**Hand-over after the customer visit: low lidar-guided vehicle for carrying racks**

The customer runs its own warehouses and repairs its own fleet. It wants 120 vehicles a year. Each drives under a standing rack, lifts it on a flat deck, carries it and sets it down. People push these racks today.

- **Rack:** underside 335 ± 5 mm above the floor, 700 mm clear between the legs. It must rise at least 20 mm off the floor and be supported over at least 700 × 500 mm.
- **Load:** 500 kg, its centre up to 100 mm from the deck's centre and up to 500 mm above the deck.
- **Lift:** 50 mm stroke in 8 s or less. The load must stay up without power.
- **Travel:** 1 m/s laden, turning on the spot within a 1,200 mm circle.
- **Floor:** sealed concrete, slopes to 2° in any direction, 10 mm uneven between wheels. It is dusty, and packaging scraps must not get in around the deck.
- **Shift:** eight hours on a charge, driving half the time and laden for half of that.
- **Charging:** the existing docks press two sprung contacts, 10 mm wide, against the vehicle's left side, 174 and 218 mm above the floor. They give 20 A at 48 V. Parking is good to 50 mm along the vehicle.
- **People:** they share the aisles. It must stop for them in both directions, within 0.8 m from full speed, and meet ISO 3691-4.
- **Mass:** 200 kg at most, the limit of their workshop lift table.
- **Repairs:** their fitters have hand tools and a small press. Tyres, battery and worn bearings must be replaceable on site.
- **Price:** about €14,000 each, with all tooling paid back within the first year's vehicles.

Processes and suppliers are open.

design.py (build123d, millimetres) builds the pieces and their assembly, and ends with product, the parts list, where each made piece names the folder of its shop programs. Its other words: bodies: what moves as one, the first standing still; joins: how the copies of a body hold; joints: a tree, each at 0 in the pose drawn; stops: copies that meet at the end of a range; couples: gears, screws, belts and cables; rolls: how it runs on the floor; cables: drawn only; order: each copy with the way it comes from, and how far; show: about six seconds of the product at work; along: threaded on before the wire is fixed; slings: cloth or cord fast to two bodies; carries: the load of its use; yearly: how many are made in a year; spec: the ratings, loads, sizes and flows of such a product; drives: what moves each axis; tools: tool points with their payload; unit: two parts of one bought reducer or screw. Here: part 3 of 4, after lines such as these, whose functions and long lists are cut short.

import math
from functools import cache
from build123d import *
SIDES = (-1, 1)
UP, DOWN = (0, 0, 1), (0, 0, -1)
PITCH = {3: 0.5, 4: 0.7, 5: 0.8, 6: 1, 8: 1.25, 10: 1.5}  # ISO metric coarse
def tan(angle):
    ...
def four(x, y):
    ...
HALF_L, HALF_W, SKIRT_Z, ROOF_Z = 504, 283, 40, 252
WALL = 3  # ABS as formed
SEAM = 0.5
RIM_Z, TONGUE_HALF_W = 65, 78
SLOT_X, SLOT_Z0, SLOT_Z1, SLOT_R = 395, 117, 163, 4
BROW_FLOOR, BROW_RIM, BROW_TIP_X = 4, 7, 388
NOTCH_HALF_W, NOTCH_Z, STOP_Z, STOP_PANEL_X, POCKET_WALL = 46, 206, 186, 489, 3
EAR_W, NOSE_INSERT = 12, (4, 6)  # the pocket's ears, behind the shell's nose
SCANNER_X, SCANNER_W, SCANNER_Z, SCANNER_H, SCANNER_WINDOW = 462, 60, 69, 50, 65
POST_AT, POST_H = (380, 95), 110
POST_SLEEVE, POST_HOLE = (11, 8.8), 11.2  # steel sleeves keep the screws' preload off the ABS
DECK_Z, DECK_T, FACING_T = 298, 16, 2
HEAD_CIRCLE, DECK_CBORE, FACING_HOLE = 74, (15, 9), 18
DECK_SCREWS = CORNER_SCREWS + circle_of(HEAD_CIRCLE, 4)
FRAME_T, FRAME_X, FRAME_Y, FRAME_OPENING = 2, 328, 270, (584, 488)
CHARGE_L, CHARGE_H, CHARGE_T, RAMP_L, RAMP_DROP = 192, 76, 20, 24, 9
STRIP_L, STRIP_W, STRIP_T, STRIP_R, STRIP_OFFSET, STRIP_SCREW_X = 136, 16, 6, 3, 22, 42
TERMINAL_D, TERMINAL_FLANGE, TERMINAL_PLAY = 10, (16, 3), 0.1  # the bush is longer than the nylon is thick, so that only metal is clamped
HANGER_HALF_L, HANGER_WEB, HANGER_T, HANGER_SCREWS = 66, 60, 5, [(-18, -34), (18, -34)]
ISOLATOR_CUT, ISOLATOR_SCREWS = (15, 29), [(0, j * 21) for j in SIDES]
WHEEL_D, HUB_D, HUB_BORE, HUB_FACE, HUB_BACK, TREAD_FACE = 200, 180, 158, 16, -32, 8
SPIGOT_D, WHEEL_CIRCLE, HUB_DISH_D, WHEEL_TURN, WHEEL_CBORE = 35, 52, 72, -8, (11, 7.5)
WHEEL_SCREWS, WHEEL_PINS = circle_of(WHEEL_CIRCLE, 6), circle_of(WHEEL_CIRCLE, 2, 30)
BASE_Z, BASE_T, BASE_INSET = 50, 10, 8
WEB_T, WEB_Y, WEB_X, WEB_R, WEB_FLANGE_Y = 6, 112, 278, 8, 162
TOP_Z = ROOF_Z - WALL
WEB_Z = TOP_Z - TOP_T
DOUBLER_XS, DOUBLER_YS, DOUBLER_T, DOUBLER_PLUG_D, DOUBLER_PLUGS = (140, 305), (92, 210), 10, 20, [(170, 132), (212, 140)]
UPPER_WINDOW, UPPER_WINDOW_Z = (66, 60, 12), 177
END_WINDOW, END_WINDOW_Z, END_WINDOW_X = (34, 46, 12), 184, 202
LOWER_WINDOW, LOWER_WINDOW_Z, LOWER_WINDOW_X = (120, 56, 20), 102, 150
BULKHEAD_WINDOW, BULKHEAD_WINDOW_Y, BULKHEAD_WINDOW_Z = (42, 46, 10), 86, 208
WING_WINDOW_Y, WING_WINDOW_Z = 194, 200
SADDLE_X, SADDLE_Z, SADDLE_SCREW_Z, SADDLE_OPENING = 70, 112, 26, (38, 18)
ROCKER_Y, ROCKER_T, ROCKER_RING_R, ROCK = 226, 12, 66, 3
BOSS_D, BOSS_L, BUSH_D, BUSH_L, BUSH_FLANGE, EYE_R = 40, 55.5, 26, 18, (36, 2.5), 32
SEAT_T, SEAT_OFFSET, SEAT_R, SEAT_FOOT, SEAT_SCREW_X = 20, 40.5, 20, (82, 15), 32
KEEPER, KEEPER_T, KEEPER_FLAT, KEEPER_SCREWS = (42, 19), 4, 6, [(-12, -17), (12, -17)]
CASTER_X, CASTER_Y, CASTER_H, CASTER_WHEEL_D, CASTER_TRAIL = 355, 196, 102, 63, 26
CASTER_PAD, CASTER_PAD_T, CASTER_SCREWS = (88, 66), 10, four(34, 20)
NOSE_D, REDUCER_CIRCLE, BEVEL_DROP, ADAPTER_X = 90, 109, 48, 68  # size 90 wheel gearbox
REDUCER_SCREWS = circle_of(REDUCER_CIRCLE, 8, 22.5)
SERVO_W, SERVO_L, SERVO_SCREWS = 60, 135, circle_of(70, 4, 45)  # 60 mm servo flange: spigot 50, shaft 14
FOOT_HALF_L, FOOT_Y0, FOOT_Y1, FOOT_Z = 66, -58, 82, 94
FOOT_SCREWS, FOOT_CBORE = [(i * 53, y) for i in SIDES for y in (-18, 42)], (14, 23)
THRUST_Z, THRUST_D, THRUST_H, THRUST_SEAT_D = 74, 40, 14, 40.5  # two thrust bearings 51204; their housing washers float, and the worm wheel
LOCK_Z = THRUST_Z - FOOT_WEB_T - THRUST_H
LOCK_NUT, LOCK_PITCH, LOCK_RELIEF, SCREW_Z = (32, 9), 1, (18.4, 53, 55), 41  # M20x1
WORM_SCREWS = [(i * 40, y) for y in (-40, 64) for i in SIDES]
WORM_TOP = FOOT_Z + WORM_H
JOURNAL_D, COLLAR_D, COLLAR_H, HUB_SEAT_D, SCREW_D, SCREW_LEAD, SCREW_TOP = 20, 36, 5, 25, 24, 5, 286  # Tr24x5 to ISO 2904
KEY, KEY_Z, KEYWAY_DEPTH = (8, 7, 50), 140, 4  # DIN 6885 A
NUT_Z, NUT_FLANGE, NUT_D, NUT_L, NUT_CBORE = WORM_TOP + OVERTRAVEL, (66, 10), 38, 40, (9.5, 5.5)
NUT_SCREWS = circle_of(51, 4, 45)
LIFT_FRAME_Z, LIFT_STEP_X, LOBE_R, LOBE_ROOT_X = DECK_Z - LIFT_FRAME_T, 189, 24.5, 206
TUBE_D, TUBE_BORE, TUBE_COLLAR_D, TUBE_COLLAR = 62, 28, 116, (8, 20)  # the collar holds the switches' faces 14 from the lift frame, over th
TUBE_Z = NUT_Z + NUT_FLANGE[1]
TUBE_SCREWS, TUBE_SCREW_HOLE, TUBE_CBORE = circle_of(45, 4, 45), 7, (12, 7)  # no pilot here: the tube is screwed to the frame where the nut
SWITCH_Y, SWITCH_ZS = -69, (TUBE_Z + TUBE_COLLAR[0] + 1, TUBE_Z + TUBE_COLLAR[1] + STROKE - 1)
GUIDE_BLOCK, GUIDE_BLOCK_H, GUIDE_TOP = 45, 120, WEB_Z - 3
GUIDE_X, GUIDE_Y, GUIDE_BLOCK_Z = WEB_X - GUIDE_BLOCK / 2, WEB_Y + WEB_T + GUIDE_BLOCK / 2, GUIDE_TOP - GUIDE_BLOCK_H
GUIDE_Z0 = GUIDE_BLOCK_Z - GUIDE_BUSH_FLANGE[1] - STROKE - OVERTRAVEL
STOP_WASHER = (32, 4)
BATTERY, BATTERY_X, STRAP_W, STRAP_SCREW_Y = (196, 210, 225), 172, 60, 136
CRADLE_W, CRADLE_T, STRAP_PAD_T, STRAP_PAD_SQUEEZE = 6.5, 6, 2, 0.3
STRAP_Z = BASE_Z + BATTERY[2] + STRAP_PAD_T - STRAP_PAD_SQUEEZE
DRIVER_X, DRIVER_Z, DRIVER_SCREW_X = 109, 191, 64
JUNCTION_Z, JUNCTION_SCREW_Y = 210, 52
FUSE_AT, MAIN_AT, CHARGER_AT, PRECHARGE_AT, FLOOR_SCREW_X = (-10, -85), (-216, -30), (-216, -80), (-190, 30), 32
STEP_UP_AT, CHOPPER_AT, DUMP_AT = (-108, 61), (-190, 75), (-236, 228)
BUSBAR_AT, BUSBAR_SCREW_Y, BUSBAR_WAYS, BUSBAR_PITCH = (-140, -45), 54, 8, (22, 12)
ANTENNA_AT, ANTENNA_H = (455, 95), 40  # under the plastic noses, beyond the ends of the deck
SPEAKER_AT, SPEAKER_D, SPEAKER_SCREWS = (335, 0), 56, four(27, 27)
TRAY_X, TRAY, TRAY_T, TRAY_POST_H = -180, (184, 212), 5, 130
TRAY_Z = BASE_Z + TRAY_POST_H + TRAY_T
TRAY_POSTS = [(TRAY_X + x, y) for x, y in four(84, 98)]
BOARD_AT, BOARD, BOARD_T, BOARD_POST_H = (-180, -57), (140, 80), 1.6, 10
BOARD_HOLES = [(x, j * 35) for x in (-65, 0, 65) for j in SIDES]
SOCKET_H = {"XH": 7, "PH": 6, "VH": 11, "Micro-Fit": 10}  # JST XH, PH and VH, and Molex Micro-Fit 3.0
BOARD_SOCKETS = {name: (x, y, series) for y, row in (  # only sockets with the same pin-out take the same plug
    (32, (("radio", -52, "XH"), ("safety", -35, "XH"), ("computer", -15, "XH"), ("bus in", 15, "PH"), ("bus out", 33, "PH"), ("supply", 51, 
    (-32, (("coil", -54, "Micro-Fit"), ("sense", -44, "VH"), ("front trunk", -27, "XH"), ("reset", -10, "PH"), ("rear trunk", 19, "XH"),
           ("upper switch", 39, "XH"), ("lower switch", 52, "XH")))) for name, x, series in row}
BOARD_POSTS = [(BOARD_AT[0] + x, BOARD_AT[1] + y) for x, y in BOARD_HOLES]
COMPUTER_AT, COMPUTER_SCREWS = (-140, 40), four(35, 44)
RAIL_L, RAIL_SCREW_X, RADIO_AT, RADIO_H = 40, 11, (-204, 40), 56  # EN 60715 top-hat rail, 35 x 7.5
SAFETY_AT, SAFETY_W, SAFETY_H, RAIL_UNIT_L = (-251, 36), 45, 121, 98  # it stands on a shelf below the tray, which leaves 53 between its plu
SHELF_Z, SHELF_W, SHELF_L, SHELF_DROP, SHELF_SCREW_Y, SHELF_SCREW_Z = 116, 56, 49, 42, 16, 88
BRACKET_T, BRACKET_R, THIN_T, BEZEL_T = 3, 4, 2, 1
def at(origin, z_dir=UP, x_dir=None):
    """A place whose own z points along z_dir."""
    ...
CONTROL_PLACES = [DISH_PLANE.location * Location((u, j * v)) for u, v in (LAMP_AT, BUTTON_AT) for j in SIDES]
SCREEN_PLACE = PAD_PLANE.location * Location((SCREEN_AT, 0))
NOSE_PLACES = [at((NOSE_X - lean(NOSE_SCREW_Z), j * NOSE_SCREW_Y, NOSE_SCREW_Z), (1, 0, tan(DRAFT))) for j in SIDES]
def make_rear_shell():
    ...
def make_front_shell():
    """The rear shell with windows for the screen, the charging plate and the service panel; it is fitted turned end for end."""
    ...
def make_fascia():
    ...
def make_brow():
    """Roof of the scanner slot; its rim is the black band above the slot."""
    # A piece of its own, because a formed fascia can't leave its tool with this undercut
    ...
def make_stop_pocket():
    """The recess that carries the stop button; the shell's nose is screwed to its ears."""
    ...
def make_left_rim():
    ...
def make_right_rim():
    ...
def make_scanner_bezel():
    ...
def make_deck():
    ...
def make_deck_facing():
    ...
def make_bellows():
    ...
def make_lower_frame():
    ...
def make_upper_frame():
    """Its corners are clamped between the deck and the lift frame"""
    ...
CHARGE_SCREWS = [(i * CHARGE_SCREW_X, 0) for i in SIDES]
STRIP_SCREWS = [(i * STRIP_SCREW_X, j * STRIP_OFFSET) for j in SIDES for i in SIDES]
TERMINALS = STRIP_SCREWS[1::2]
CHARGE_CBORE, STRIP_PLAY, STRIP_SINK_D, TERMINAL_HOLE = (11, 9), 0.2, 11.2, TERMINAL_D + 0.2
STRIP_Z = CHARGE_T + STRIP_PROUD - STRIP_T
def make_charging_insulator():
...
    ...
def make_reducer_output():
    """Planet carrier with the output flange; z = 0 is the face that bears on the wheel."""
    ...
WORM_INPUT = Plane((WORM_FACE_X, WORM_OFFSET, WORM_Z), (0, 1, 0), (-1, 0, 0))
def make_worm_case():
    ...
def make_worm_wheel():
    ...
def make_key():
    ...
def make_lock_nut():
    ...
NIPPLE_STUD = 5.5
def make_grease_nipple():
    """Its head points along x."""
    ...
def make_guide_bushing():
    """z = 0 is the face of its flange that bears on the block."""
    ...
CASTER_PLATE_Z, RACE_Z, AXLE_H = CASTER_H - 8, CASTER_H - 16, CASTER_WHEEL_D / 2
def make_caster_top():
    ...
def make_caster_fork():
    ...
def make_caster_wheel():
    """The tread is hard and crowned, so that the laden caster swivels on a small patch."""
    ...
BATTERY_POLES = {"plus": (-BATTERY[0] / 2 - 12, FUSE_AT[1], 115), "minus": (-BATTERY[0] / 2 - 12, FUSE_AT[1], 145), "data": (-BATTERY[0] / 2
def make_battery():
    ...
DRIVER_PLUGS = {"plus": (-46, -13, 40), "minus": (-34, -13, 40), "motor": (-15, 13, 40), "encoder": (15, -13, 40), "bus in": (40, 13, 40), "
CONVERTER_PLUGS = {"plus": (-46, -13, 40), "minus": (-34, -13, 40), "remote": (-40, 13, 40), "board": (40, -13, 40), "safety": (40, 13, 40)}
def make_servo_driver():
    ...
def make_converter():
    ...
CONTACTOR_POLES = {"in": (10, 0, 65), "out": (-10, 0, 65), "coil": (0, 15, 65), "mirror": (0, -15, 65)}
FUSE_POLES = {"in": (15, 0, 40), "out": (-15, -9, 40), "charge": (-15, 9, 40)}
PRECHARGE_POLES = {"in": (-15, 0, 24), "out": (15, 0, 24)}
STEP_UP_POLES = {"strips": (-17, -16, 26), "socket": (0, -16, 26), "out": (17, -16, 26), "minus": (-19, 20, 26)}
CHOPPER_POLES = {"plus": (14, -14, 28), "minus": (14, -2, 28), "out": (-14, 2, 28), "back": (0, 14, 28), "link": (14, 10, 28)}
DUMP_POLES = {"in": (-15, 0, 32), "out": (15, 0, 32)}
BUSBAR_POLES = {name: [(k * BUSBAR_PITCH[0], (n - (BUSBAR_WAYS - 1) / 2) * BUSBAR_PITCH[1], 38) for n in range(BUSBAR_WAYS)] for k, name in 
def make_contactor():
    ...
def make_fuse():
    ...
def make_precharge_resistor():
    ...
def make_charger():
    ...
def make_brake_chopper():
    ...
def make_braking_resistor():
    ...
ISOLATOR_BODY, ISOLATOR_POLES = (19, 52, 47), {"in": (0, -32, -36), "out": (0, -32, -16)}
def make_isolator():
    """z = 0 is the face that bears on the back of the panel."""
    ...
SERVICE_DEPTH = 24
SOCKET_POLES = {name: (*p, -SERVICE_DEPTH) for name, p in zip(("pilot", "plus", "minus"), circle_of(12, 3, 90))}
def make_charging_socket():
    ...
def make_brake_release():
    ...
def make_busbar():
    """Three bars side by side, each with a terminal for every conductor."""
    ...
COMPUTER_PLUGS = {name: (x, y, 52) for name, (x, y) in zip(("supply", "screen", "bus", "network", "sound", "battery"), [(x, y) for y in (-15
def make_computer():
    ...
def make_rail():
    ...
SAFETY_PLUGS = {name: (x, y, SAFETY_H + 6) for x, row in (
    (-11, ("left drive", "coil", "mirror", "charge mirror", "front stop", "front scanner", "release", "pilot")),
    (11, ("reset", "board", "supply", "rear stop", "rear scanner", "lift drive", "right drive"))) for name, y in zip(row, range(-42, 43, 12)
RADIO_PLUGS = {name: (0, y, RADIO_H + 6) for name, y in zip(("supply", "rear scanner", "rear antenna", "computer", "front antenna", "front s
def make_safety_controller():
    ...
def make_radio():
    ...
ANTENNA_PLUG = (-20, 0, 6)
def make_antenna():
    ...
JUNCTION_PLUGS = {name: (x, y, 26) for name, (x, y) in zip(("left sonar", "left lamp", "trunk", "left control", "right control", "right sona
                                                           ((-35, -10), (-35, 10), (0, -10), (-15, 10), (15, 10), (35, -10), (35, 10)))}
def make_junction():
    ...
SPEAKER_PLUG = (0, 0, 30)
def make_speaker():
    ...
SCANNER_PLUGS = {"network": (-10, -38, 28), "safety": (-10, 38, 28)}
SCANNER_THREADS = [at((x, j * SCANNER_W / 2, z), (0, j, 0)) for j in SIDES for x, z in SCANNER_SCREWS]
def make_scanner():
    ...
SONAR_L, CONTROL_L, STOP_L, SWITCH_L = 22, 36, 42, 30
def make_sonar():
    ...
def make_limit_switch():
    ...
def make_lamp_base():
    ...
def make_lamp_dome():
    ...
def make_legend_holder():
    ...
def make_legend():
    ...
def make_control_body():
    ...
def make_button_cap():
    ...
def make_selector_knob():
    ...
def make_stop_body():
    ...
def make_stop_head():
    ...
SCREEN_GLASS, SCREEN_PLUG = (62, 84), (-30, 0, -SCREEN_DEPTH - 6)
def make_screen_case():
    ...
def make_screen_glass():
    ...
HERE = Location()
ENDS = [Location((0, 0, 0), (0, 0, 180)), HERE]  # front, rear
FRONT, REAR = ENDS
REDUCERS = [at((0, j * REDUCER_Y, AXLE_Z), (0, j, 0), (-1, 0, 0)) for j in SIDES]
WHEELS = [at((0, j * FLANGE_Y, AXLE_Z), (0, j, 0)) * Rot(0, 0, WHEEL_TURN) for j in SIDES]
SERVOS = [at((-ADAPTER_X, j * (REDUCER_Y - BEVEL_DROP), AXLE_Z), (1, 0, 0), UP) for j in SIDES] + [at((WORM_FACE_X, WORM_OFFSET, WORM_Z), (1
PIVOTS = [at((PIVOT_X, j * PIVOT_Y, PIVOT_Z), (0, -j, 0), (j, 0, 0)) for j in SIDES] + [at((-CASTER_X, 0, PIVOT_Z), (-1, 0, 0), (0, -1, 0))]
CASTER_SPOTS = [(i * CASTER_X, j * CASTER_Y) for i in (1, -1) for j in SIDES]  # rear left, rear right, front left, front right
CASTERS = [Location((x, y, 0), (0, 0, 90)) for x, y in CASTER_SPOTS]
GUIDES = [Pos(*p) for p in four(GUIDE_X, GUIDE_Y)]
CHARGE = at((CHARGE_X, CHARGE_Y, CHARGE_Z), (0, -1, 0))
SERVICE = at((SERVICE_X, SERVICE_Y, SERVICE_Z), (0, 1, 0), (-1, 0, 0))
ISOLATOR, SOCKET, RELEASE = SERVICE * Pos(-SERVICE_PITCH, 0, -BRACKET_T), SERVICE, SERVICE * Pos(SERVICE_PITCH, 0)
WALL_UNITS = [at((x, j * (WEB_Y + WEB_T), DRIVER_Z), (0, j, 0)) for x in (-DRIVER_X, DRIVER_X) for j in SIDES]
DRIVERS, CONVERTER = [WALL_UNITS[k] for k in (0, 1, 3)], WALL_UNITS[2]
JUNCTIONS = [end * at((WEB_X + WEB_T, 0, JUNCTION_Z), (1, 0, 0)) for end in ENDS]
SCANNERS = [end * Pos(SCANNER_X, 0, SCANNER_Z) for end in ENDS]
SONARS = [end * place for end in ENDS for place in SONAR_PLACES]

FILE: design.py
LAMPS = [end * place for end in ENDS for place in CONTROL_PLACES[:2]]
BUTTONS, SELECTORS = ([end * place for end in ENDS] for place in CONTROL_PLACES[2:])
STOPS = [end * at((STOP_PANEL_X, 0, STOP_Z), (1, 0, 0)) for end in ENDS]
SCREEN = FRONT * SCREEN_PLACE
SWITCH_GAP = 2
SWITCHES = [at((0, -TUBE_COLLAR_D / 2 - SWITCH_GAP, z), (0, 1, 0)) for z in SWITCH_ZS]
BATTERY_PLACE, FUSE, BUSBAR, PRECHARGE, SPEAKER = (Pos(*p, BASE_Z) for p in ((BATTERY_X, 0), FUSE_AT, BUSBAR_AT, PRECHARGE_AT, SPEAKER_AT))
CONTACTORS = [Pos(*p, BASE_Z) for p in (MAIN_AT, CHARGER_AT)]
STEP_UP, CHOPPER, DUMP = (Pos(*p, BASE_Z) for p in (STEP_UP_AT, CHOPPER_AT, DUMP_AT))
COMPUTER, RADIO, CONTROLLER = Pos(*COMPUTER_AT, TRAY_Z), Pos(*RADIO_AT, TRAY_Z), Pos(*SAFETY_AT, SHELF_Z)
ANTENNAS = [Pos(i * ANTENNA_AT[0], ANTENNA_AT[1], SLOT_Z1 + BROW_FLOOR) * end for i, end in zip(SIDES, ENDS)]
BOARD_PLACE = Pos(*BOARD_AT, TRAY_Z + BOARD_POST_H)
NUT_H, THIN_NUT_H, SPRING_WASHER_T = 4.7, 2.7, 1.2  # ISO 4032, ISO 4035 and DIN 6796, M5
LUGS = [CHARGE * at((*p, -TERMINAL_PLAY - TERMINAL_FLANGE[1]), DOWN) for p in TERMINALS]
SENSE_LUG = CHARGE * at((*STRIP_SCREWS[0], -NUT_H), DOWN, (-1, 0, 0))
THRUSTS = [Pos(0, 0, THRUST_Z), at((0, 0, FOOT_WEB_Z), DOWN)]
NOSE_SCREWS = [end * place for end in ENDS for place in NOSE_PLACES]
SADDLES = [at((SADDLE_X, j * (WEB_Y + WEB_T), SADDLE_Z), (0, j, 0)) for j in SIDES]
UPPER_EDGINGS = [at((0, j * (WEB_Y + WEB_T / 2), UPPER_WINDOW_Z), (0, j, 0)) for j in SIDES]
END_EDGINGS = [at((-END_WINDOW_X, j * (WEB_Y + WEB_T / 2), END_WINDOW_Z), (0, j, 0)) for j in SIDES]
LOWER_EDGINGS = [at((-LOWER_WINDOW_X, j * (WEB_Y + WEB_T / 2), LOWER_WINDOW_Z), (0, j, 0)) for j in SIDES]
BULKHEAD_EDGINGS = [at((i * (WEB_X + WEB_T / 2), j * y, z), (i, 0, 0)) for i, y, z in ((-1, BULKHEAD_WINDOW_Y, BULKHEAD_WINDOW_Z), (1, WING_WINDOW_Y, WING_WINDOW_Z)) for j in SIDES]


def level(points, z, way=UP):
    return [at((*p, z), way) for p in points]


def on(places, points, z, way=UP):
    return [place * spot for place in places for spot in level(points, z, way)]


# name: standard, thread, length, places. Threads in metal take medium threadlocker, except the terminals and those next to ABS
SCREWS = {
    "Seat screw": ("ISO4762", 8, 25, level(SEAT_SCREWS, BASE_Z + SEAT_FOOT[1])),
    "Keeper screw": ("ISO4762", 5, 12, on(PIVOTS, KEEPER_SCREWS, SEAT_FACE + KEEPER_T)),
    "Caster screw": ("ISO4017", 8, 16, on(CASTERS, CASTER_SCREWS, CASTER_PLATE_Z, DOWN)),
    "Reducer screw": ("ISO4762", 5, 20, on(REDUCERS, REDUCER_SCREWS, ROCKER_T)),
    "Servo screw": ("ISO4762", 5, 16, on(SERVOS, SERVO_SCREWS, -8, DOWN)),
    "Wheel screw": ("ISO4762", 6, 16, on(WHEELS, WHEEL_SCREWS, HUB_FACE - HUB_DISH - WHEEL_CBORE[1])),
    "Foot screw": ("ISO4762", 8, 30, level(FOOT_SCREWS, FOOT_Z - FOOT_CBORE[1])),
    "Worm screw": ("ISO4762", 8, 110, level(WORM_SCREWS[:2], WORM_TOP + BRACKET_T) + level(WORM_SCREWS[2:], WORM_TOP)),
    "Nut screw": ("ISO4762", 5, 16, level(NUT_SCREWS, NUT_Z + NUT_CBORE[1], DOWN)),
    "Tube screw": ("ISO4762", 6, 40, level(TUBE_SCREWS, DECK_Z - TUBE_CBORE[1])),
    "Guide screw": ("ISO10642", 10, 30, on(GUIDES, [(0, 0)], LIFT_FRAME_Z + LIFT_STEP_Z)),
    "Stop screw": ("ISO4762", 10, 20, on(GUIDES, [(0, 0)], GUIDE_Z0 - STOP_WASHER[1], DOWN)),
    "Top screw": ("ISO4762", 6, 16, level(ALL_TOP_SCREWS, TOP_Z)),
    "Deck screw": ("ISO4762", 8, 25, level(DECK_SCREWS, DECK_Z + DECK_T - DECK_CBORE[1])),
    "Shell screw": ("ISO7380", 5, 10, level(ALL_SHELL_SCREWS, ROOF_Z)),
    "Frame screw": ("ISO4762", 5, 12, level(ALL_FRAME_SCREWS, ROOF_Z + FRAME_T)),
    "Hanger screw": ("ISO4762", 5, 12, level(ALL_HANGER_SCREWS, WEB_Z - HANGER_T, DOWN)),
    "Service screw": ("ISO4762", 5, 10, level(ALL_SERVICE_SCREWS, WEB_Z - BRACKET_T, DOWN)),
    "Isolator screw": ("ISO7380", 4, 8, on([ISOLATOR], ISOLATOR_SCREWS, BRACKET_T)),
    "Nose screw": ("ISO10642", 3, 8, NOSE_SCREWS),
    "Insulator screw": ("ISO4762", 5, 16, on([CHARGE], CHARGE_SCREWS, CHARGE_T - CHARGE_CBORE[1])),
    "Strip screw": ("ISO10642", 5, 30, on([CHARGE], STRIP_SCREWS[::2], STRIP_Z + STRIP_T)),
    "Terminal screw": ("ISO10642", 5, 35, on([CHARGE], TERMINALS, STRIP_Z + STRIP_T)),
    "Rim screw": ("ISO4762", 5, 25, level(ALL_RIM_SCREWS, RIM_Z - SEAM + 1)),
    "Brow screw": ("ISO7380", 8, 20, level(four(*POST_AT), SLOT_Z1 + BROW_FLOOR + 1.6)),
    "Bracket screw": ("ISO4762", 5, 12, level(ALL_SCANNER_FOOT_SCREWS, BASE_Z + BRACKET_T)),
    "Scanner screw": ("ISO4762", 4, 10, [scanner * place * Pos(0, 0, BRACKET_T) for scanner in SCANNERS for place in SCANNER_THREADS]),
    "Tray screw": ("ISO7380", 5, 12, level(TRAY_POSTS, TRAY_Z)),
    "Board screw": ("ISO7045", 3, 6, on([BOARD_PLACE], BOARD_HOLES, BOARD_T)),
    "Computer screw": ("ISO7380", 4, 6, level(ALL_COMPUTER_SCREWS, TRAY_Z + 2)),
    "Rail screw": ("ISO7380", 4, 6, level(RADIO_RAIL_SCREWS, TRAY_Z + 1) + level(SAFETY_RAIL_SCREWS, SHELF_Z + 1)),
    "Shelf screw": ("ISO4762", 5, 10, [at((BRACKET_T - WEB_X, y, z), (1, 0, 0)) for y, z in SHELF_SCREWS]),
    "Driver screw": ("ISO4762", 4, 10, on(WALL_UNITS, [(k * DRIVER_SCREW_X, 0) for k in SIDES], 3)),
    "Junction screw": ("ISO4762", 4, 10, on(JUNCTIONS, [(k * JUNCTION_SCREW_Y, 0) for k in SIDES], 4)),
    "Floor screw": ("ISO4762", 5, 12, level(FLOOR_SCREWS, BASE_Z + 4)),
    "Speaker screw": ("ISO4762", 4, 10, level(ALL_SPEAKER_SCREWS, BASE_Z + 2)),
    "Strap screw": ("ISO4762", 5, 8, level(STRAP_SCREWS, TOP_Z + 2)),
    "Screen screw": ("ISO7380", 4, 8, on([SCREEN], SCREEN_CLAMP_SCREWS, CLAMP_Z - THIN_T, DOWN)),
    "Saddle screw": ("ISO4762", 4, 10, on(SADDLES, [(0, k * SADDLE_SCREW_Z) for k in SIDES], 4)),
}


def put(piece, places):
    return [piece.moved(place) for place in places]


def screws(name):
    return put(screw(*SCREWS[name][:3]), SCREWS[name][3])


def shifted(places, z, flip=False):
    return [place * Location((0, 0, z), (180 * flip, 0, 0)) for place in places]


if __name__ == "__main__":
    assembly = Compound(children=[
        HERE * make_base_plate(),  # Base plate-1
        *put(make_side_wall(), ENDS),  # Side wall
        *put(make_bulkhead(), [end * Plane.YZ.offset(WEB_X).location for end in ENDS]),  # Bulkhead
        *put(make_pivot_doubler(), [at((0, 0, BASE_Z - BASE_T), DOWN), Pos(0, 0, BASE_Z - BASE_T - DOUBLER_T)]),  # Pivot doubler
        *put(make_guide_block(), shifted(GUIDES, GUIDE_BLOCK_Z)),  # Guide block
        Pos(0, 0, WEB_Z) * make_top_plate(),  # Top plate-1
        FRONT * make_front_shell(),  # Front shell-1
        REAR * make_rear_shell(),  # Rear shell-1
        *put(make_fascia(), ENDS),  # Fascia
        *put(make_brow(), ENDS),  # Brow
        *put(make_stop_pocket(), ENDS),  # Stop pocket
        *put(ring(NOSE_INSERT[0], 3, -NOSE_INSERT[1], 0), shifted(NOSE_SCREWS, -WALL)),  # Nose insert
        *put(make_left_rim(), ENDS),  # Left rim
        *put(make_right_rim(), ENDS),  # Right rim
        *put(ring(10, 5.3, 0, 1), level(ALL_RIM_SCREWS, RIM_Z - SEAM)),  # Rim washer
        *put(spacer(8, 13, POST_H, 10, 16), level(four(*POST_AT), BASE_Z)),  # Fascia post
        *put(ring(*POST_SLEEVE, 0, WALL + BROW_FLOOR), level(four(*POST_AT), BASE_Z + POST_H)),  # Post sleeve
        *put(ring(16, 8.4, 0, 1.6), level(four(*POST_AT), SLOT_Z1 + BROW_FLOOR)),  # Brow washer
        *put(make_scanner_bezel(), [end * Pos(SCANNER_X, 0, SLOT_Z0) for end in ENDS]),  # Scanner bezel
        Pos(0, 0, DECK_Z) * make_deck(),  # Deck-1
        Pos(0, 0, DECK_Z + DECK_T) * make_deck_facing(),  # Deck facing-1
        Pos(0, 0, ROOF_Z + FRAME_T) * make_bellows(),  # Bellows-1
        Pos(0, 0, ROOF_Z) * make_lower_frame(),  # Lower frame-1
        Pos(0, 0, DECK_Z - FRAME_T) * make_upper_frame(),  # Upper frame-1
        CHARGE * make_charging_hanger(),  # Charging hanger-1
        CHARGE * make_charging_insulator(),  # Charging insulator-1
        *put(make_charging_strip(), on([CHARGE], [(0, j * STRIP_OFFSET) for j in SIDES], STRIP_Z)),  # Charging strip
        *put(make_terminal_bush(), on([CHARGE], TERMINALS, -TERMINAL_PLAY)),  # Terminal bush
        *put(ring(11, 5.3, 0, SPRING_WASHER_T), shifted(LUGS, LUG_T)),  # Terminal washer
        *put(nut(5, 8, NUT_H), on([CHARGE], STRIP_SCREWS[::2], 0, DOWN) + shifted(LUGS, LUG_T + SPRING_WASHER_T)),  # Strip nut
        *put(make_lug(), LUGS),  # Lug
        SENSE_LUG * make_lug(),  # Sense lug-1
        SENSE_LUG * Pos(0, 0, LUG_T) * nut(5, 8, THIN_NUT_H),  # Sense nut-1
        SERVICE * make_service_panel(),  # Service panel-1
        ISOLATOR * make_isolator(),  # Isolator-1
        SOCKET * make_charging_socket(),  # Charging socket-1
        RELEASE * make_brake_release(),  # Brake release-1
        *put(make_rocker(), [Plane.XZ.offset(-j * ROCKER_Y - ROCKER_T / 2).location for j in SIDES]),  # Rocker
        *put(make_caster_arm(), [Plane.XZ.offset(-j * CASTER_Y - ROCKER_T / 2).location for j in SIDES]),  # Caster arm
        Plane.YZ.offset(-CASTER_X - ROCKER_T / 2).location * make_caster_beam(),  # Caster beam-1
        *put(make_caster_pad(), shifted(CASTERS, CASTER_H)),  # Caster pad
        *put(make_pivot_boss(), PIVOTS),  # Pivot boss
        *put(make_pivot_bush(), [pivot * at((0, 0, k * BOSS_L / 2), (0, 0, k)) for pivot in PIVOTS for k in SIDES]),  # Pivot bush
        *put(make_pivot_seat(), [pivot * Pos(0, 0, k * SEAT_OFFSET) for pivot in PIVOTS for k in SIDES]),  # Pivot seat
        *put(make_pivot_pin(), PIVOTS),  # Pivot pin
        *put(make_keeper(), shifted(PIVOTS, SEAT_FACE)),  # Keeper
        *put(make_buffer(), level(BUFFERS, BASE_Z)),  # Buffer
        *put(make_caster_top(), CASTERS),  # Caster top
        *put(make_caster_fork(), level(CASTER_SPOTS, 0)),  # Caster fork
        *put(make_caster_wheel(), [at((x + CASTER_TRAIL, y + j * 16.05, AXLE_H), (0, 1, 0)) for x, y in CASTER_SPOTS for j in SIDES]),  # Caster wheel
        *put(make_reducer_case(), REDUCERS),  # Reducer case
        *put(make_reducer_output(), WHEELS),  # Reducer output
        *put(make_input_shaft(ADAPTER_X - 11), SERVOS[:2]),  # Reducer input
        *put(make_servo_case(), SERVOS),  # Servo case
        *put(make_servo_rotor(), SERVOS),  # Servo rotor
        *put(make_wheel_hub(), WHEELS),  # Wheel hub
        *put(make_tread(), WHEELS),  # Tread
        *put(make_dowel(), on(WHEELS, WHEEL_PINS, -6)),  # Wheel pin
        HERE * make_jack_foot(),  # Jack foot-1
        HERE * make_lift_screw(),  # Lift screw-1
        *put(ring(THRUST_D, 22, 0, THRUST_H / 2), THRUSTS),  # Thrust housing washer
        *put(ring(THRUST_D - 1, JOURNAL_D, THRUST_H / 2, THRUST_H), THRUSTS),  # Thrust shaft washer
        Pos(0, 0, LOCK_Z) * make_lock_nut(),  # Lock nut-1
        Pos(HUB_SEAT_D / 2 - KEYWAY_DEPTH, 0, KEY_Z) * make_key(),  # Key-1
        HERE * make_worm_case(),  # Worm case-1
        HERE * make_worm_wheel(),  # Worm wheel-1
        SERVOS[2] * make_input_shaft(135),  # Worm-1
        Pos(0, 0, NUT_Z) * make_lift_nut(),  # Lift nut-1
        Pos(0, 0, TUBE_Z) * make_lift_tube(),  # Lift tube-1
        Pos(0, 0, TUBE_Z) * NIPPLE_SEAT * make_grease_nipple(),  # Grease nipple-1
        Pos(0, 0, LIFT_FRAME_Z) * make_lift_frame(),  # Lift frame-1
        HERE * make_switch_bracket(),  # Switch bracket-1
        *put(make_limit_switch(), SWITCHES),  # Limit switch
        *put(nut(12, 18, 6), [at((0, y, z), (0, j, 0)) for y, j in ((SWITCH_Y - BRACKET_T, -1), (SWITCH_Y, 1)) for z in SWITCH_ZS]),  # Switch nut
        *put(make_guide_bushing(), shifted(GUIDES, GUIDE_TOP) + shifted(GUIDES, GUIDE_BLOCK_Z, True)),  # Guide bushing
        *put(make_guide_shaft(), shifted(GUIDES, GUIDE_Z0)),  # Guide shaft
        *put(make_stop_washer(), shifted(GUIDES, GUIDE_Z0)),  # Stop washer
        BATTERY_PLACE * make_battery(),  # Battery-1
        Pos(BATTERY_X, 0, 0) * make_battery_strap(),  # Battery strap-1
        Pos(BATTERY_X, 0, STRAP_Z - STRAP_PAD_T) * make_strap_pad(),  # Strap pad-1
        BATTERY_PLACE * make_battery_cradle(),  # Battery cradle-1
        *put(make_servo_driver(), DRIVERS),  # Servo driver
        CONVERTER * make_converter(),  # Converter-1
        *put(make_contactor(), CONTACTORS),  # Contactor
        FUSE * make_fuse(),  # Fuse-1
        PRECHARGE * make_precharge_resistor(),  # Precharge resistor-1
        STEP_UP * make_charger(),  # Charger-1
        CHOPPER * make_brake_chopper(),  # Brake chopper-1
        DUMP * make_braking_resistor(),  # Braking resistor-1
        BUSBAR * make_busbar(),  # Distribution block-1
        *put(spacer(5, 8, TRAY_POST_H, 8, 12), level(TRAY_POSTS, BASE_Z)),  # Tray post
        Pos(0, 0, TRAY_Z - TRAY_T) * make_tray(),  # Tray-1
        *put(spacer(3, 5, BOARD_POST_H, 5, 6), level(BOARD_POSTS, TRAY_Z)),  # Board post
        BOARD_PLACE * make_io_board(),  # IO board-1
        COMPUTER * make_computer(),  # Computer-1
        HERE * make_controller_shelf(),  # Controller shelf-1
        *put(make_rail(), [RADIO, CONTROLLER]),  # Rail
        CONTROLLER * make_safety_controller(),  # Safety controller-1
        RADIO * make_radio(),  # Radio-1
        *put(make_antenna(), ANTENNAS),  # Antenna
        *put(make_junction(), JUNCTIONS),  # Junction box
        *put(edging(*UPPER_WINDOW), UPPER_EDGINGS),  # Upper edging
        *put(edging(*END_WINDOW), END_EDGINGS),  # End edging
        *put(edging(*LOWER_WINDOW), LOWER_EDGINGS),  # Lower edging
        *put(edging(*BULKHEAD_WINDOW), BULKHEAD_EDGINGS),  # Bulkhead edging
        *put(make_saddle(), SADDLES),  # Saddle
        SPEAKER * make_speaker(),  # Speaker-1
        *put(make_scanner_bracket(), ENDS),  # Scanner bracket
        *put(make_scanner(), SCANNERS),  # Scanner
        *put(make_sonar(), SONARS),  # Sonar
        *put(nut(18, 22, 4), shifted(SONARS, -WALL, True)),  # Sonar nut
        *put(make_lamp_base(), LAMPS),  # Lamp base
        *put(make_lamp_dome(), LAMPS),  # Lamp dome
        *put(make_control_body(), BUTTONS),  # Button body
        *put(make_button_cap(), BUTTONS),  # Button cap
        *put(make_control_body(), SELECTORS),  # Selector body
        *put(make_selector_knob(), [place * Rot(0, 0, 35) for place in SELECTORS]),  # Selector knob
        *put(make_legend_holder(), BUTTONS + SELECTORS),  # Legend holder
        *put(make_legend(), BUTTONS),  # Green legend
        *put(make_legend(), SELECTORS),  # Red legend
        *put(make_stop_body(), STOPS),  # Stop body
        *put(make_stop_head(), STOPS),  # Stop head
        *put(nut(22, 26, 5), shifted(LAMPS + BUTTONS + SELECTORS, -WALL, True) + shifted(STOPS, -POCKET_WALL, True) + shifted([SOCKET, RELEASE], -BRACKET_T, True)),  # Panel nut
        SCREEN * make_screen_case(),  # Screen case-1
        SCREEN * make_screen_glass(),  # Screen glass-1
        SCREEN * make_screen_clamp(),  # Screen clamp-1
        *screws("Seat screw"),  # Seat screw
        *screws("Keeper screw"),  # Keeper screw
        *screws("Caster screw"),  # Caster screw
        *screws("Reducer screw"),  # Reducer screw
        *screws("Servo screw"),  # Servo screw
        *screws("Wheel screw"),  # Wheel screw
        *screws("Foot screw"),  # Foot screw
        *screws("Worm screw"),  # Worm screw
        *screws("Nut screw"),  # Nut screw
        *screws("Tube screw"),  # Tube screw
        *screws("Guide screw"),  # Guide screw
        *screws("Stop screw"),  # Stop screw
        *screws("Top screw"),  # Top screw
        *screws("Deck screw"),  # Deck screw
        *screws("Shell screw"),  # Shell screw
        *screws("Frame screw"),  # Frame screw
        *screws("Hanger screw"),  # Hanger screw
        *screws("Service screw"),  # Service screw
        *screws("Isolator screw"),  # Isolator screw
        *screws("Nose screw"),  # Nose screw
        *screws("Insulator screw"),  # Insulator screw
        *screws("Strip screw"),  # Strip screw
        *screws("Terminal screw"),  # Terminal screw
        *screws("Rim screw"),  # Rim screw
        *screws("Brow screw"),  # Brow screw
        *screws("Bracket screw"),  # Bracket screw
        *screws("Scanner screw"),  # Scanner screw
        *screws("Tray screw"),  # Tray screw
        *screws("Board screw"),  # Board screw
        *screws("Computer screw"),  # Computer screw
        *screws("Rail screw"),  # Rail screw
        *screws("Shelf screw"),  # Shelf screw
        *screws("Driver screw"),  # Driver screw
        *screws("Junction screw"),  # Junction screw
        *screws("Floor screw"),  # Floor screw
        *screws("Speaker screw"),  # Speaker screw
        *screws("Strap screw"),  # Strap screw
        *screws("Screen screw"),  # Screen screw
        *screws("Saddle screw"),  # Saddle screw
    ])


# ================================================================ Cables
# The ties that bundle them and hold them near each plug aren't drawn
RED, BLUE, ORANGE, YELLOW, VIOLET, GREEN, SLATE = (f"{colour} plastic" for colour in ("#c0281e", "#1f4fa8", "#e8791a", "#e2c21c", "#6b3fa0", "#2c8a4a", "#4a4e55"))
BEND_RADIUS = 3.3  # diameters


def plug(place, point, way=UP):
    """Where a cable leaves a unit, and which way."""
    plane = Plane(place)
    return plane.from_local_coords(point), plane.from_local_coords(way) - plane.origin

def plugs(place, points, way=UP):
    return {name: plug(place, point, way) for name, point in points.items()}


def tail(place, length):
    return plug(place, (0, 0, -length), DOWN)


def lead(d, colour, start, end, first, *course, rides=None):
    """A cable from plug to plug: so far straight out of the first, round the corners, and so far straight into the second. rides: the body that carries its last bend."""
    (a, way_a), (b, way_b), (*corners, last) = start, end, course
    line = [a, a + way_a * first, *map(Vector, corners), b + way_b * last, b]
    points = [(a, way_a)]
    for before, corner, after in zip(line, line[1:], line[2:]):
        into, onward = (corner - before).normalized(), (after - corner).normalized()
        reach = max(BEND_RADIUS * d * tan(into.get_angle(onward) / 2), d)
        points += [(corner - into * reach, into), (corner + onward * reach, onward)]
    points.append((b, -way_b))
    bodies = ["chassis"] * (len(points) - 3) + [rides or "chassis"] * 3
    return {"d": d, "finish": colour, "through": [[body, [round(v, 2) for v in point], [round(v, 4) for v in way]] for body, (point, way) in zip(bodies, points)]}


PACK, FUSED, ISOLATED = plugs(BATTERY_PLACE, BATTERY_POLES, (-1, 0, 0)), plugs(FUSE, FUSE_POLES), plugs(ISOLATOR, ISOLATOR_POLES, (0, -1, 0))
MAIN, CHARGER = (plugs(place, CONTACTOR_POLES) for place in CONTACTORS)
BATTERY_BAR, DRIVE_BAR, ZERO_BAR = ([plug(BUSBAR, way) for way in ways] for ways in BUSBAR_POLES.values())
RESISTOR, BOOST, CHOP, BRAKING = plugs(PRECHARGE, PRECHARGE_POLES), plugs(STEP_UP, STEP_UP_POLES), plugs(CHOPPER, CHOPPER_POLES), plugs(DUMP, DUMP_POLES)
INLET, AERIAL = plugs(SOCKET, SOCKET_POLES, DOWN), [plug(place, ANTENNA_PLUG, (-1, 0, 0)) for place in ANTENNAS]
STRIP, SENSE = [plug(place, LUG_END, (1, 0, 0)) for place in LUGS], plug(SENSE_LUG, LUG_END, (1, 0, 0))
DRIVE, MOTOR = [plugs(place, DRIVER_PLUGS) for place in DRIVERS], [plugs(place, SERVO_PLUGS) for place in SERVOS]
DC_DC, PC, SAFETY, NETWORK = plugs(CONVERTER, CONVERTER_PLUGS), plugs(COMPUTER, COMPUTER_PLUGS), plugs(CONTROLLER, SAFETY_PLUGS), plugs(RADIO, RADIO_PLUGS)
IO = {name: plug(BOARD_PLACE, (x, y, BOARD_T + SOCKET_H[series])) for name, (x, y, series) in BOARD_SOCKETS.items()}
BOX = [plugs(place, JUNCTION_PLUGS) for place in JUNCTIONS]
LIDAR = [{name: plug(place, point, (0, math.copysign(1, point[1]), 0)) for name, point in SCANNER_PLUGS.items()} for place in SCANNERS]

# Rails
#   48 V: battery, 51.2 V, 30 Ah, 60 A. Main fuse, isolator on the service panel (a 50 A breaker), battery bar of the distribution block, converter.
#     10 mm2 to the block and 6 mm2 in every branch but the short leads of the precharge resistor and of the charger's 0 V, so that the breaker guards them and no fuse lies under the tray.
#     Each core is drawn and has a terminal of its own: 4 of the battery bar's 8, 6 of the drive bar's and all 8 of the 0 V bar's. The converter's 0 V is the same. The charger's 0 V carries 1.5 A and comes from the chopper's second terminal.
#   Charge, 57 V and 6 A: from the strips through the second contactor, or from the socket; each into its own blocked input of the step-up charger, and on through the 32 A fuse to the pack's side of the isolator.
#     So the pack can't feed strips or socket, and the open isolator parts the machine from both. The socket wakes a flat pack.
#   48 V drives: main contactor, drive bar, three drivers at 15 A rated and 45 A peak each. The resistor across the contactor charges their 3 mF in a second before it closes.
#     The chopper on that bar takes the braking energy whenever the pack won't: from 61 V it gives up to 740 W to its resistor, where a laden stop returns 450 W at first and 250 J in all.
#   24 V: converter, 6 A, switched on by the front selector. One output, fused at 3 A, is shared out on the IO board (1.3 A), which makes its own 5 V.
#     The other, fused at 4 A, feeds the safety controller, and through it the scanners, the drivers' logic, the brakes and the main contactor's coil (1.9 A).
# Loads and inputs
#   Left, right and lift motor, each with its brake: drivers 1, 2 and 3; orange, 4 x 1.5 + 2 x 0.5 mm2. Their encoders: the same drivers; green.
#   Safety controller; yellow. To each driver: 24 V for its logic, quick stop, two STO channels and the brake's switched 24 V; back, the encoder's tracks for the safe speed.
#     To each scanner: 24 V and the choice of field, by speed and direction, with a narrow one for creeping under a rack; back, two safety outputs. Each stop button has two inputs of its own.
#     A scanner brakes the drives at 1 m/s2; at rest, or after 1.2 s, STO and the brakes follow. A stop button does the same and then drops the main contactor,
#     whose mirror contact must answer before a green button can restart. Logic and encoders stay on throughout.
#     Each green button switches 24 V to a reset input of its own, through plain copper on the IO board and the reset lead. The board's enable is a 24 V high-side output.
#     The drives are held in STO while the charge contactor's mirror contact is open or a plug opens the socket's pilot loop.
#     The brake release holds STO and lifts the two wheel brakes, so that the vehicle can be pushed.
#   Scanner data: Ethernet switch in the radio, then the computer; green. A coaxial lead joins the radio to the antenna in each nose.
#   Drivers, IO board and battery management: the computer's CAN; violet. A TVS array guards both lines at the IO board's sockets.
#   Two limit switches, the charge contactor's coil and the plus strip's voltage: IO board. It closes that contactor only on the dock's voltage, and reports a strip that stays live.
#   Sonars, lamps, buttons and the rear (mode) selector: a junction box at each end, and its trunk to the IO board.
#   Screen and loudspeaker: computer. There is no fan.
# The leads of the shells and of the charging plate lie in loose loops, 150 or more longer than their way, and are connected with the piece held off its place.
CABLES = [
    # 48 V
    lead(7, RED, PACK["plus"], FUSED["in"], 20, 73),
    lead(7, RED, FUSED["out"], ISOLATED["in"], 25, (-56, -56, 179), (-56, 70, 179), (-26, 100, 179), (-26, 214, 190), (-96, 214, 190), (-96, 214, 140), 24),
    lead(7, RED, ISOLATED["out"], BATTERY_BAR[6], 33, (-215, 249, 131), (-215, 135, 114), (-158, 92, 104), (-158, 39, 104), 31),
    lead(7, BLUE, PACK["minus"], ZERO_BAR[3], 108, 25),
    lead(7, RED, BATTERY_BAR[4], MAIN["in"], 14, (-155, -30, 151), 36),
    lead(7, RED, MAIN["out"], DRIVE_BAR[4], 47, 66),
    lead(3, RED, BATTERY_BAR[7], RESISTOR["in"], 15, 11),
    lead(3, RED, RESISTOR["out"], DRIVE_BAR[2], 11, (-175, -63, 100), 12),
    lead(5, RED, BATTERY_BAR[0], DC_DC["plus"], 33, (-114, -133, 121), (60, -133, 121), (60, -174, 121), 18),
    lead(5, BLUE, ZERO_BAR[2], DC_DC["minus"], 60, (26, -126, 169), (26, -177, 169), 37),
    lead(5, RED, DRIVE_BAR[0], DRIVE[0]["plus"], 18, (-191, -101, 178), (-191, -176, 178), 18),
    lead(5, BLUE, ZERO_BAR[1], DRIVE[0]["minus"], 24, (-207, -88, 172), (-207, -182, 178), 24),
    lead(5, RED, DRIVE_BAR[7], DRIVE[1]["plus"], 33, (-191, -3, 175), (-191, 180, 175), 24),
    lead(5, BLUE, ZERO_BAR[6], DRIVE[1]["minus"], 18, (-130, 12, 106), (-198, 12, 175), (-197, 198, 179), 42),
    lead(5, RED, DRIVE_BAR[6], DRIVE[2]["plus"], 84, (-74, -15, 172), (-44, 102, 202), (16, 102, 202), (16, 165, 202), 24),
    lead(5, BLUE, ZERO_BAR[5], DRIVE[2]["minus"], 21, (-76, 15, 193), (8, 54, 193), (8, 150, 193), (8, 174, 217), 24),
    lead(5, RED, DRIVE_BAR[5], CHOP["plus"], 18, (-176, -11, 105), 27),
    lead(5, BLUE, ZERO_BAR[4], CHOP["minus"], 27, (-151, 36, 97), 18),
    lead(4, RED, CHOP["out"], BRAKING["in"], 24, (-204, 126, 102), (-224, 146, 102), 15),
    lead(4, BLUE, CHOP["back"], BRAKING["out"], 21, (-226, 158, 93), 15),
    # charge
    lead(5, RED, STRIP[0], CHARGER["in"], 24, (-133, -263, 78), (-222, -263, 78), (-222, -141, 78), (-189, -123, 111), (-189, -99, 135), 18),
    lead(5, RED, CHARGER["out"], BOOST["strips"], 21, (-163, 7, 133), 10),
    lead(5, RED, INLET["plus"], BOOST["socket"], 18, (-189, 153, 181), (-171, 135, 181), (-171, 135, 97), 21),
    lead(5, RED, BOOST["out"], FUSED["charge"], 18, (-79, -22, 108), 18),
    lead(5, BLUE, STRIP[1], ZERO_BAR[0], 18, (-139, -228, 218), (-185, -228, 218), (-185, -228, 64), (-230, -228, 64), (-230, -130, 64), (-118, -130, 112), 24),
    lead(5, BLUE, INLET["minus"], ZERO_BAR[7], 18, (-205, 153, 175), (-205, -3, 175), 87),
    lead(3, BLUE, CHOP["link"], BOOST["minus"], 11, 13),
    lead(3, SLATE, SENSE, IO["sense"], 82, (-371, -240, 174), (-294, -240, 174), (-294, -217, 174), (-294, -101, 225), (-224, -101, 225), 5),
    # motors with their brakes, and encoders
    lead(7, ORANGE, DRIVE[0]["motor"], MOTOR[0]["power"], 42, (-65, -200, 204), 88, rides="left rocker"),
    lead(5, GREEN, DRIVE[0]["encoder"], MOTOR[0]["encoder"], 50, (-45, -208, 178), 135, rides="left rocker"),
    lead(7, ORANGE, DRIVE[1]["motor"], MOTOR[1]["power"], 46, (-72, 204, 178), 81, rides="right rocker"),
    lead(5, GREEN, DRIVE[1]["encoder"], MOTOR[1]["encoder"], 38, (-45, 196, 204), 135, rides="right rocker"),
    lead(7, ORANGE, DRIVE[2]["motor"], MOTOR[2]["power"], 24, (26, 182, 174), (26, 87, 174), 20),
    lead(5, GREEN, DRIVE[2]["encoder"], MOTOR[2]["encoder"], 17, (25, 175, 188), (25, 84, 188), (25, 84, 128), 14),
    # CAN
    lead(4, VIOLET, PC["bus"], IO["bus in"], 15, 45),
    lead(4, VIOLET, IO["bus out"], DRIVE[0]["bus in"], 15, (-81, -91, 219), (-81, -91, 186), (-27, -91, 186), (-27, -163, 186), 21),
    lead(4, VIOLET, DRIVE[0]["bus out"], DRIVE[1]["bus in"], 21, (-27, -166, 175), (-27, -76, 175), (-63, -76, 175), (-63, 98, 175), (-27, 98, 157), (-27, 173, 157), 15),
    lead(4, VIOLET, DRIVE[1]["bus out"], DRIVE[2]["bus in"], 18, (149, 182, 196), 6),
    lead(4, VIOLET, PACK["data"], PC["battery"], 12, (30, 77, 210), (-36, 77, 210), (-36, 55, 251), 14),
    # 24 V and signals
    lead(5, SLATE, DC_DC["board"], IO["supply"], 18, (59, -176, 202), (-61, -77, 202), 24),
    lead(5, SLATE, DC_DC["safety"], SAFETY["supply"], 24, (24, -182, 195), (24, -96, 195), (-33, -96, 207), (-207, -15, 261), 18),
    lead(4, SLATE, IO["computer"], PC["supply"], 47, (-195, 25, 251), 14),
    lead(4, SLATE, IO["radio"], NETWORK["supply"], 60, 21),
    lead(4, SLATE, IO["safety"], SAFETY["board"], 57, 14),
    lead(4, SLATE, IO["coil"], CHARGER["coil"], 15, (-273, -107, 219), (-273, -107, 135), (-273, -74, 135), 15),
    lead(4, SLATE, IO["lower switch"], tail(SWITCHES[0], SWITCH_L), 15, 18),
    lead(4, SLATE, IO["upper switch"], tail(SWITCHES[1], SWITCH_L), 21, (0, -105, 225), 15),
    lead(4, SLATE, PC["screen"], plug(SCREEN, SCREEN_PLUG, DOWN), 32, (-139, -81, 269), (-139, -81, 210), (-446, -81, 210), (-446, -81, 175), (-446, 0, 175), 37),
    lead(4, SLATE, PC["sound"], plug(SPEAKER, SPEAKER_PLUG), 15, (-22, 84, 252), (-22, 84, 173), (-22, 123, 173), (-22, 123, 128), (86, 123, 128), (86, 141, 146), (86, 186, 146), (86, 186, 188), (335, 186, 188), 108),
    # safety circuit, Ethernet and antennas
    lead(4, YELLOW, IO["reset"], SAFETY["reset"], 48, (-232, -47, 252), 21),
    lead(4, YELLOW, SAFETY["coil"], MAIN["coil"], 21, (-262, -66, 264), (-214, -66, 201), (-214, -111, 201), (-214, -111, 171), 15),
    lead(4, YELLOW, SAFETY["mirror"], MAIN["mirror"], 18, (-223, 18, 261), (-223, 18, 192), (-223, -87, 192), (-199, -111, 192), (-199, -111, 159), (-199, -75, 159), 21),
    lead(4, YELLOW, SAFETY["charge mirror"], CHARGER["mirror"], 21, (-273, 61, 265), (-273, 109, 265), (-273, 109, 157), (-243, 109, 157), (-225, 109, 175), (-225, -95, 175), 39),
    lead(4, YELLOW, SAFETY["pilot"], INLET["pilot"], 15, (-235, 105, 258), (-235, 105, 189), (-196, 105, 189), (-196, 171, 189), 15),
    lead(4, YELLOW, SAFETY["release"], tail(RELEASE, SERVICE_DEPTH), 15, (-214, 93, 258), (-214, 93, 198), (-214, 174, 198), 15),
    lead(6, YELLOW, SAFETY["left drive"], DRIVE[0]["safety"], 21, (-199, -69, 264), (-199, -69, 201), (-199, -177, 201), (-130, -177, 225), 27),
    lead(6, YELLOW, SAFETY["right drive"], DRIVE[1]["safety"], 21, (-204, 102, 264), (-204, 102, 195), (-204, 174, 195), (-144, 174, 195), 27),
    lead(6, YELLOW, SAFETY["lift drive"], DRIVE[2]["safety"], 21, (-192, 102, 264), (-192, 102, 195), (-192, 162, 195), (42, 162, 195), 27),
    lead(4, GREEN, NETWORK["computer"], PC["network"], 18, 21),
    lead(3, SLATE, NETWORK["front antenna"], AERIAL[0], 12, (-222, 82, 259), (-222, 97, 190), (-372, 97, 190), 11),
    lead(3, SLATE, NETWORK["rear antenna"], AERIAL[1], 12, (-60, 32, 259), (-60, 104, 187), (12, 104, 187), (12, 128, 187), (12, 128, 115), (228, 128, 115), (228, 185, 115), (228, 185, 181), (424, 185, 181), 11),
    # front end
    lead(4, YELLOW, SAFETY["front stop"], tail(STOPS[0], STOP_L), 15, (-273, 57, 258), (-273, 90, 258), (-273, 90, 213), (-411, 27, 213), 36),
    lead(5, YELLOW, SAFETY["front scanner"], LIDAR[0]["safety"], 26, (-262, -73, 273), (-262, -73, 224), (-364, -69, 224), (-364, -69, 158), (-384, -69, 97), 31),
    lead(4, GREEN, NETWORK["front scanner"], LIDAR[0]["network"], 32, (-236, 95, 268), (-236, 95, 220), (-281, 95, 220), (-365, 83, 220), (-365, 83, 158), (-390, 83, 97), 45),
    lead(5, SLATE, IO["front trunk"], BOX[0]["trunk"], 24, (-328, -87, 221), 18),
    lead(4, SLATE, BOX[0]["left sonar"], tail(SONARS[0], SONAR_L), 51, (-361, 35, 155), (-382, 35, 108), 21),
    lead(4, SLATE, BOX[0]["left lamp"], tail(LAMPS[0], CONTROL_L), 66, (-376, 205, 220), (-300, 205, 220), (-300, 205, 174), 23),
    lead(4, SLATE, BOX[0]["left control"], tail(BUTTONS[0], CONTROL_L), 85, (-395, 15, 177), (-318, 15, 177), (-318, 137, 177), 17),
    lead(4, SLATE, BOX[0]["right sonar"], tail(SONARS[1], SONAR_L), 51, (-361, -35, 155), (-382, -35, 108), 21),
    lead(4, SLATE, BOX[0]["right lamp"], tail(LAMPS[1], CONTROL_L), 68, (-378, -205, 220), (-306, -205, 220), (-306, -205, 174), 23),
    lead(4, SLATE, DC_DC["remote"], tail(SELECTORS[0], CONTROL_L), 15, (51, -173, 222), (-120, -173, 222), (-153, -173, 189), (-216, -101, 189), (-355, -101, 201), (-390, -101, 201), (-390, -101, 173), (-303, -101, 173), (-303, -137, 173), 17),
    # rear end
    lead(4, YELLOW, SAFETY["rear stop"], tail(STOPS[1], STOP_L), 21, (-240, 108, 264), (-183, 108, 207), (18, 96, 207), (18, 129, 174), (18, 129, 120), (228, 129, 120), (228, 180, 192), (330, 180, 192), (330, 0, 192), 15),
    lead(5, YELLOW, SAFETY["rear scanner"], LIDAR[1]["safety"], 18, (-66, 42, 261), (-66, 42, 198), (3, 96, 198), (3, 96, 162), (39, 132, 162), (39, 132, 126), (105, 132, 126), (105, 180, 174), (312, 180, 186), (372, 54, 99), 18),
    lead(4, GREEN, NETWORK["rear scanner"], LIDAR[1]["network"], 15, (-75, -83, 262), (-75, -83, 169), (-27, -83, 169), (-27, -128, 169), (-27, -128, 118), (228, -128, 118), (228, -191, 181), (336, -191, 181), (336, -113, 103), (444, -113, 103), 15),
    lead(5, SLATE, IO["rear trunk"], BOX[1]["trunk"], 24, (-125, -105, 236), (-125, -105, 197), (-20, -105, 197), (-20, -126, 176), (-20, -126, 125), (226, -126, 125), (226, -180, 194), (328, -180, 182), (328, -18, 182), 18),
    lead(4, SLATE, BOX[1]["left sonar"], tail(SONARS[2], SONAR_L), 51, 120),
    lead(4, SLATE, BOX[1]["left lamp"], tail(LAMPS[2], CONTROL_L), 66, (376, -205, 220), (300, -205, 220), (300, -205, 174), 23),
    lead(4, SLATE, BOX[1]["left control"], tail(BUTTONS[1], CONTROL_L), 85, (395, -15, 177), (318, -15, 177), (318, -137, 177), 17),
    lead(4, SLATE, BOX[1]["right sonar"], tail(SONARS[3], SONAR_L), 36, 135),
    lead(4, SLATE, BOX[1]["right lamp"], tail(LAMPS[3], CONTROL_L), 66, (376, 205, 220), (300, 205, 220), (300, 205, 174), 23),
    lead(4, SLATE, BOX[1]["right control"], tail(SELECTORS[1], CONTROL_L), 85, (395, 15, 177), (318, 15, 177), (318, 137, 177), 17),
]


# ================================================================ Product
def c(name, *numbers):
    """Copies by their numbers."""
    return [f"{name}-{n}" for n in numbers]


def run(name, count, group=0):
    """A group of count copies in a row: the first, second, ... such group."""
    return c(name, *range(group * count + 1, (group + 1) * count + 1))


def every(name):
    return run(name, len(SCREWS[name][3]))


def made(name, material, finish, **more):
    return {name: {"folder": name.lower().replace(" ", "_"), "material": material, "finish": finish, **more}}


def unit(bought, **parts):
    """The parts of one bought unit: finish, material, grams and, if it has any, threads."""
    return {name.replace("_", " "): {"bought": bought, **dict(zip(("finish", "material", "grams", "threads"), facts))} for name, facts in parts.items()}


def thread(male, d, start, end, pitch=None):
    return {"male": male, "d": d, "pitch": pitch or PITCH[d], "from": list(start), "to": list(end)}


def tapped_in(plane, points, d, depth):
    return [thread(False, d, plane.from_local_coords((*p, 0)), plane.from_local_coords((*p, -depth))) for p in points]


def barrel(d, length):
    return [thread(True, d, (0, 0, 0), (0, 0, -length), 1)]


def post_threads(m, high, stud, depth):
    return [thread(True, m, (0, 0, 0), (0, 0, -stud)), thread(False, m, (0, 0, high), (0, 0, high - depth))]


STEEL, ALUMINIUM, SHAFTING = "mild steel S235", "aluminium 6061-T6", "hardened shaft steel"
FRAME_PAINT, BLACK, WHITE, GREY = "#33373d paint", "#111318 plastic", "#ecebe4 plastic", "#8d9298 plastic"
SCREW_FINISH = {"Deck screw": "stainless steel", "Frame screw": "stainless steel", "Strip screw": "stainless steel", "Insulator screw": "stainless steel", "Terminal screw": "brass", "Nose screw": "#ecebe4 paint"}
PIECES = {
    **made("Base plate", STEEL, FRAME_PAINT), **made("Side wall", STEEL, FRAME_PAINT), **made("Bulkhead", STEEL, FRAME_PAINT), **made("Top plate", STEEL, FRAME_PAINT),
    **made("Pivot doubler", STEEL, FRAME_PAINT), **made("Guide block", STEEL, FRAME_PAINT), **made("Service panel", STEEL, "black paint"),
    **made("Front shell", "ABS", WHITE), **made("Rear shell", "ABS", WHITE), **made("Fascia", "ABS", BLACK), **made("Brow", "ABS", BLACK),
    **made("Stop pocket", "ASA", BLACK), **made("Left rim", "PETG", WHITE), **made("Right rim", "PETG", WHITE), **made("Scanner bezel", "stainless steel 304", "stainless steel"),
    **made("Deck", ALUMINIUM, "aluminium"), **made("Deck facing", "rubber NBR", "#1d1f26 plastic"),
    **made("Lower frame", "steel DC01", "black paint"), **made("Upper frame", "steel DC01", "black paint"),
    **made("Charging hanger", STEEL, "zinc steel"), **made("Charging insulator", "PA6", "#2fb763 plastic"), **made("Charging strip", "copper", "copper"), **made("Terminal bush", "brass C360", "brass"),
    **made("Rocker", STEEL, FRAME_PAINT), **made("Caster arm", STEEL, FRAME_PAINT), **made("Caster beam", STEEL, FRAME_PAINT), **made("Caster pad", STEEL, FRAME_PAINT), **made("Pivot boss", STEEL, FRAME_PAINT),
    **made("Pivot bush", "phosphor bronze", "bronze"), **made("Pivot seat", STEEL, "blackened steel"), **made("Pivot pin", SHAFTING, "steel"), **made("Keeper", STEEL, "zinc steel"),
    **made("Wheel hub", "steel C45", "#171b24 paint"), **made("Tread", "TPU", "#141826 plastic"),
    **made("Jack foot", ALUMINIUM, "aluminium"),
    **made("Lift screw", "steel C45", "steel", threads=[thread(True, JOURNAL_D, (0, 0, SCREW_Z), (0, 0, LOCK_RELIEF[1]), LOCK_PITCH)]),
    **made("Lift nut", "phosphor bronze", "bronze"),
    **made("Lift tube", "steel C45", "blackened steel"), **made("Switch bracket", STEEL, "zinc steel"),
    **made("Guide shaft", SHAFTING, "steel"), **made("Lift frame", ALUMINIUM, "aluminium"), **made("Stop washer", STEEL, "zinc steel"),
    **made("Battery strap", "steel DC01", "zinc steel"), **made("Tray", "aluminium 5052-H32", "aluminium"), **made("IO board", "FR4", "green plastic"),
    **made("Strap pad", "rubber NBR", "black rubber"), **made("Battery cradle", "rubber NBR", "black rubber"), **made("Scanner bracket", STEEL, "zinc steel"), **made("Screen clamp", "steel DC01", "zinc steel"),
    **made("Controller shelf", STEEL, "zinc steel"),
    **{name: {"bought": f"{standard} M{m}x{length}", **({"finish": SCREW_FINISH[name]} if name in SCREW_FINISH else {})} for name, (standard, m, length, _) in SCREWS.items()},
    "Strip nut": {"bought": "ISO4032 M5", "finish": "brass"}, "Rim washer": {"bought": "ISO7089 M5"}, "Brow washer": {"bought": "ISO7089 M8"},
    "Switch nut": {"bought": "ISO4035 M12x1"}, "Wheel pin": {"bought": "ISO2338 5x20", "finish": "blackened steel"},
    "Nose insert": {"bought": "INSERT M3x6"}, "Sense nut": {"bought": "ISO4035 M5", "finish": "brass"},
    **unit("thrust ball bearing 51204", Thrust_housing_washer=("steel", "steel", 35), Thrust_shaft_washer=("steel", "steel", 45)),
    **unit("self-locking bearing nut M20x1", Lock_nut=("zinc steel", "steel", 30, [thread(False, JOURNAL_D, (0, 0, 0), (0, 0, -LOCK_NUT[1]), LOCK_PITCH)])),
    **unit("grease nipple DIN 71412 C M6, for grade 2 lithium grease", Grease_nipple=("zinc steel", "steel", 8, [thread(True, 6, (0, 0, 0), (0, 0, -NIPPLE_STUD))])),
    **unit("conical spring washer DIN 6796 M5", Terminal_washer=("stainless steel", "stainless spring steel 301", 0.7)),
    **unit("parallel key DIN 6885 A 8x7x50", Key=("steel", "steel", 21)),
    **unit("pleated bellows of coated fabric 624 x 524, 40 to 120 high", Bellows=("#10121c plastic", "fabric", 420)),
    **unit("rubber buffer 20 x 8 with M6 stud", Buffer=("black rubber", "rubber", 8, [thread(True, 6, (0, 0, 0), (0, 0, -9))])),
    **unit("twin-wheel swivel castor 63 mm, 300 kg, ball bearings, trail 26, crowned polyurethane treads of 75 Shore D", Caster_top=("zinc steel", "steel", 500),
           Caster_fork=("zinc steel", "steel", 380), Caster_wheel=("#b5442a plastic", "TPU", 150)),
    **unit("right-angle planetary wheel gearbox size 90, 25:1, 100 Nm, 4 kN radial, wheel flange with 35 spigot and six M6 on 52",
           Reducer_case=("#25272b paint", "aluminium", 2400, tapped_in(Plane.XY, REDUCER_SCREWS, 5, 8) + tapped_in(DRIVE_INPUT, SERVO_SCREWS, 5, 12)),
           Reducer_output=("steel", "steel", 1600, tapped_in(Plane.XY, WHEEL_SCREWS, 6, 12)), Reducer_input=("steel", "steel", 120)),
    **unit("servo motor 48 V 400 W, 1.27 Nm, 3000 rpm, 60 frame, with 24 V brake of 1.3 Nm and 2500-line encoder", Servo_case=("#202226 paint", "aluminium", 1300), Servo_rotor=("steel", "steel", 450)),
    **unit("worm gearbox size 050, 30:1, hollow shaft 25", Worm_case=("#4a6f9c paint", "aluminium", 2200, tapped_in(WORM_INPUT, SERVO_SCREWS, 5, 12)),
           Worm_wheel=("bronze", "bronze", 1100), Worm=("steel", "steel", 230)),
    **unit("flanged oil-free plain bushing 25 x 32 x 25, graphite-plugged bronze", Guide_bushing=("bronze", "bronze", 70)),
    **unit("inductive proximity switch M12x1, short, flush, 24 V PNP, 4 mm", Limit_switch=("nickel", "brass", 20, barrel(12, SWITCH_L))),
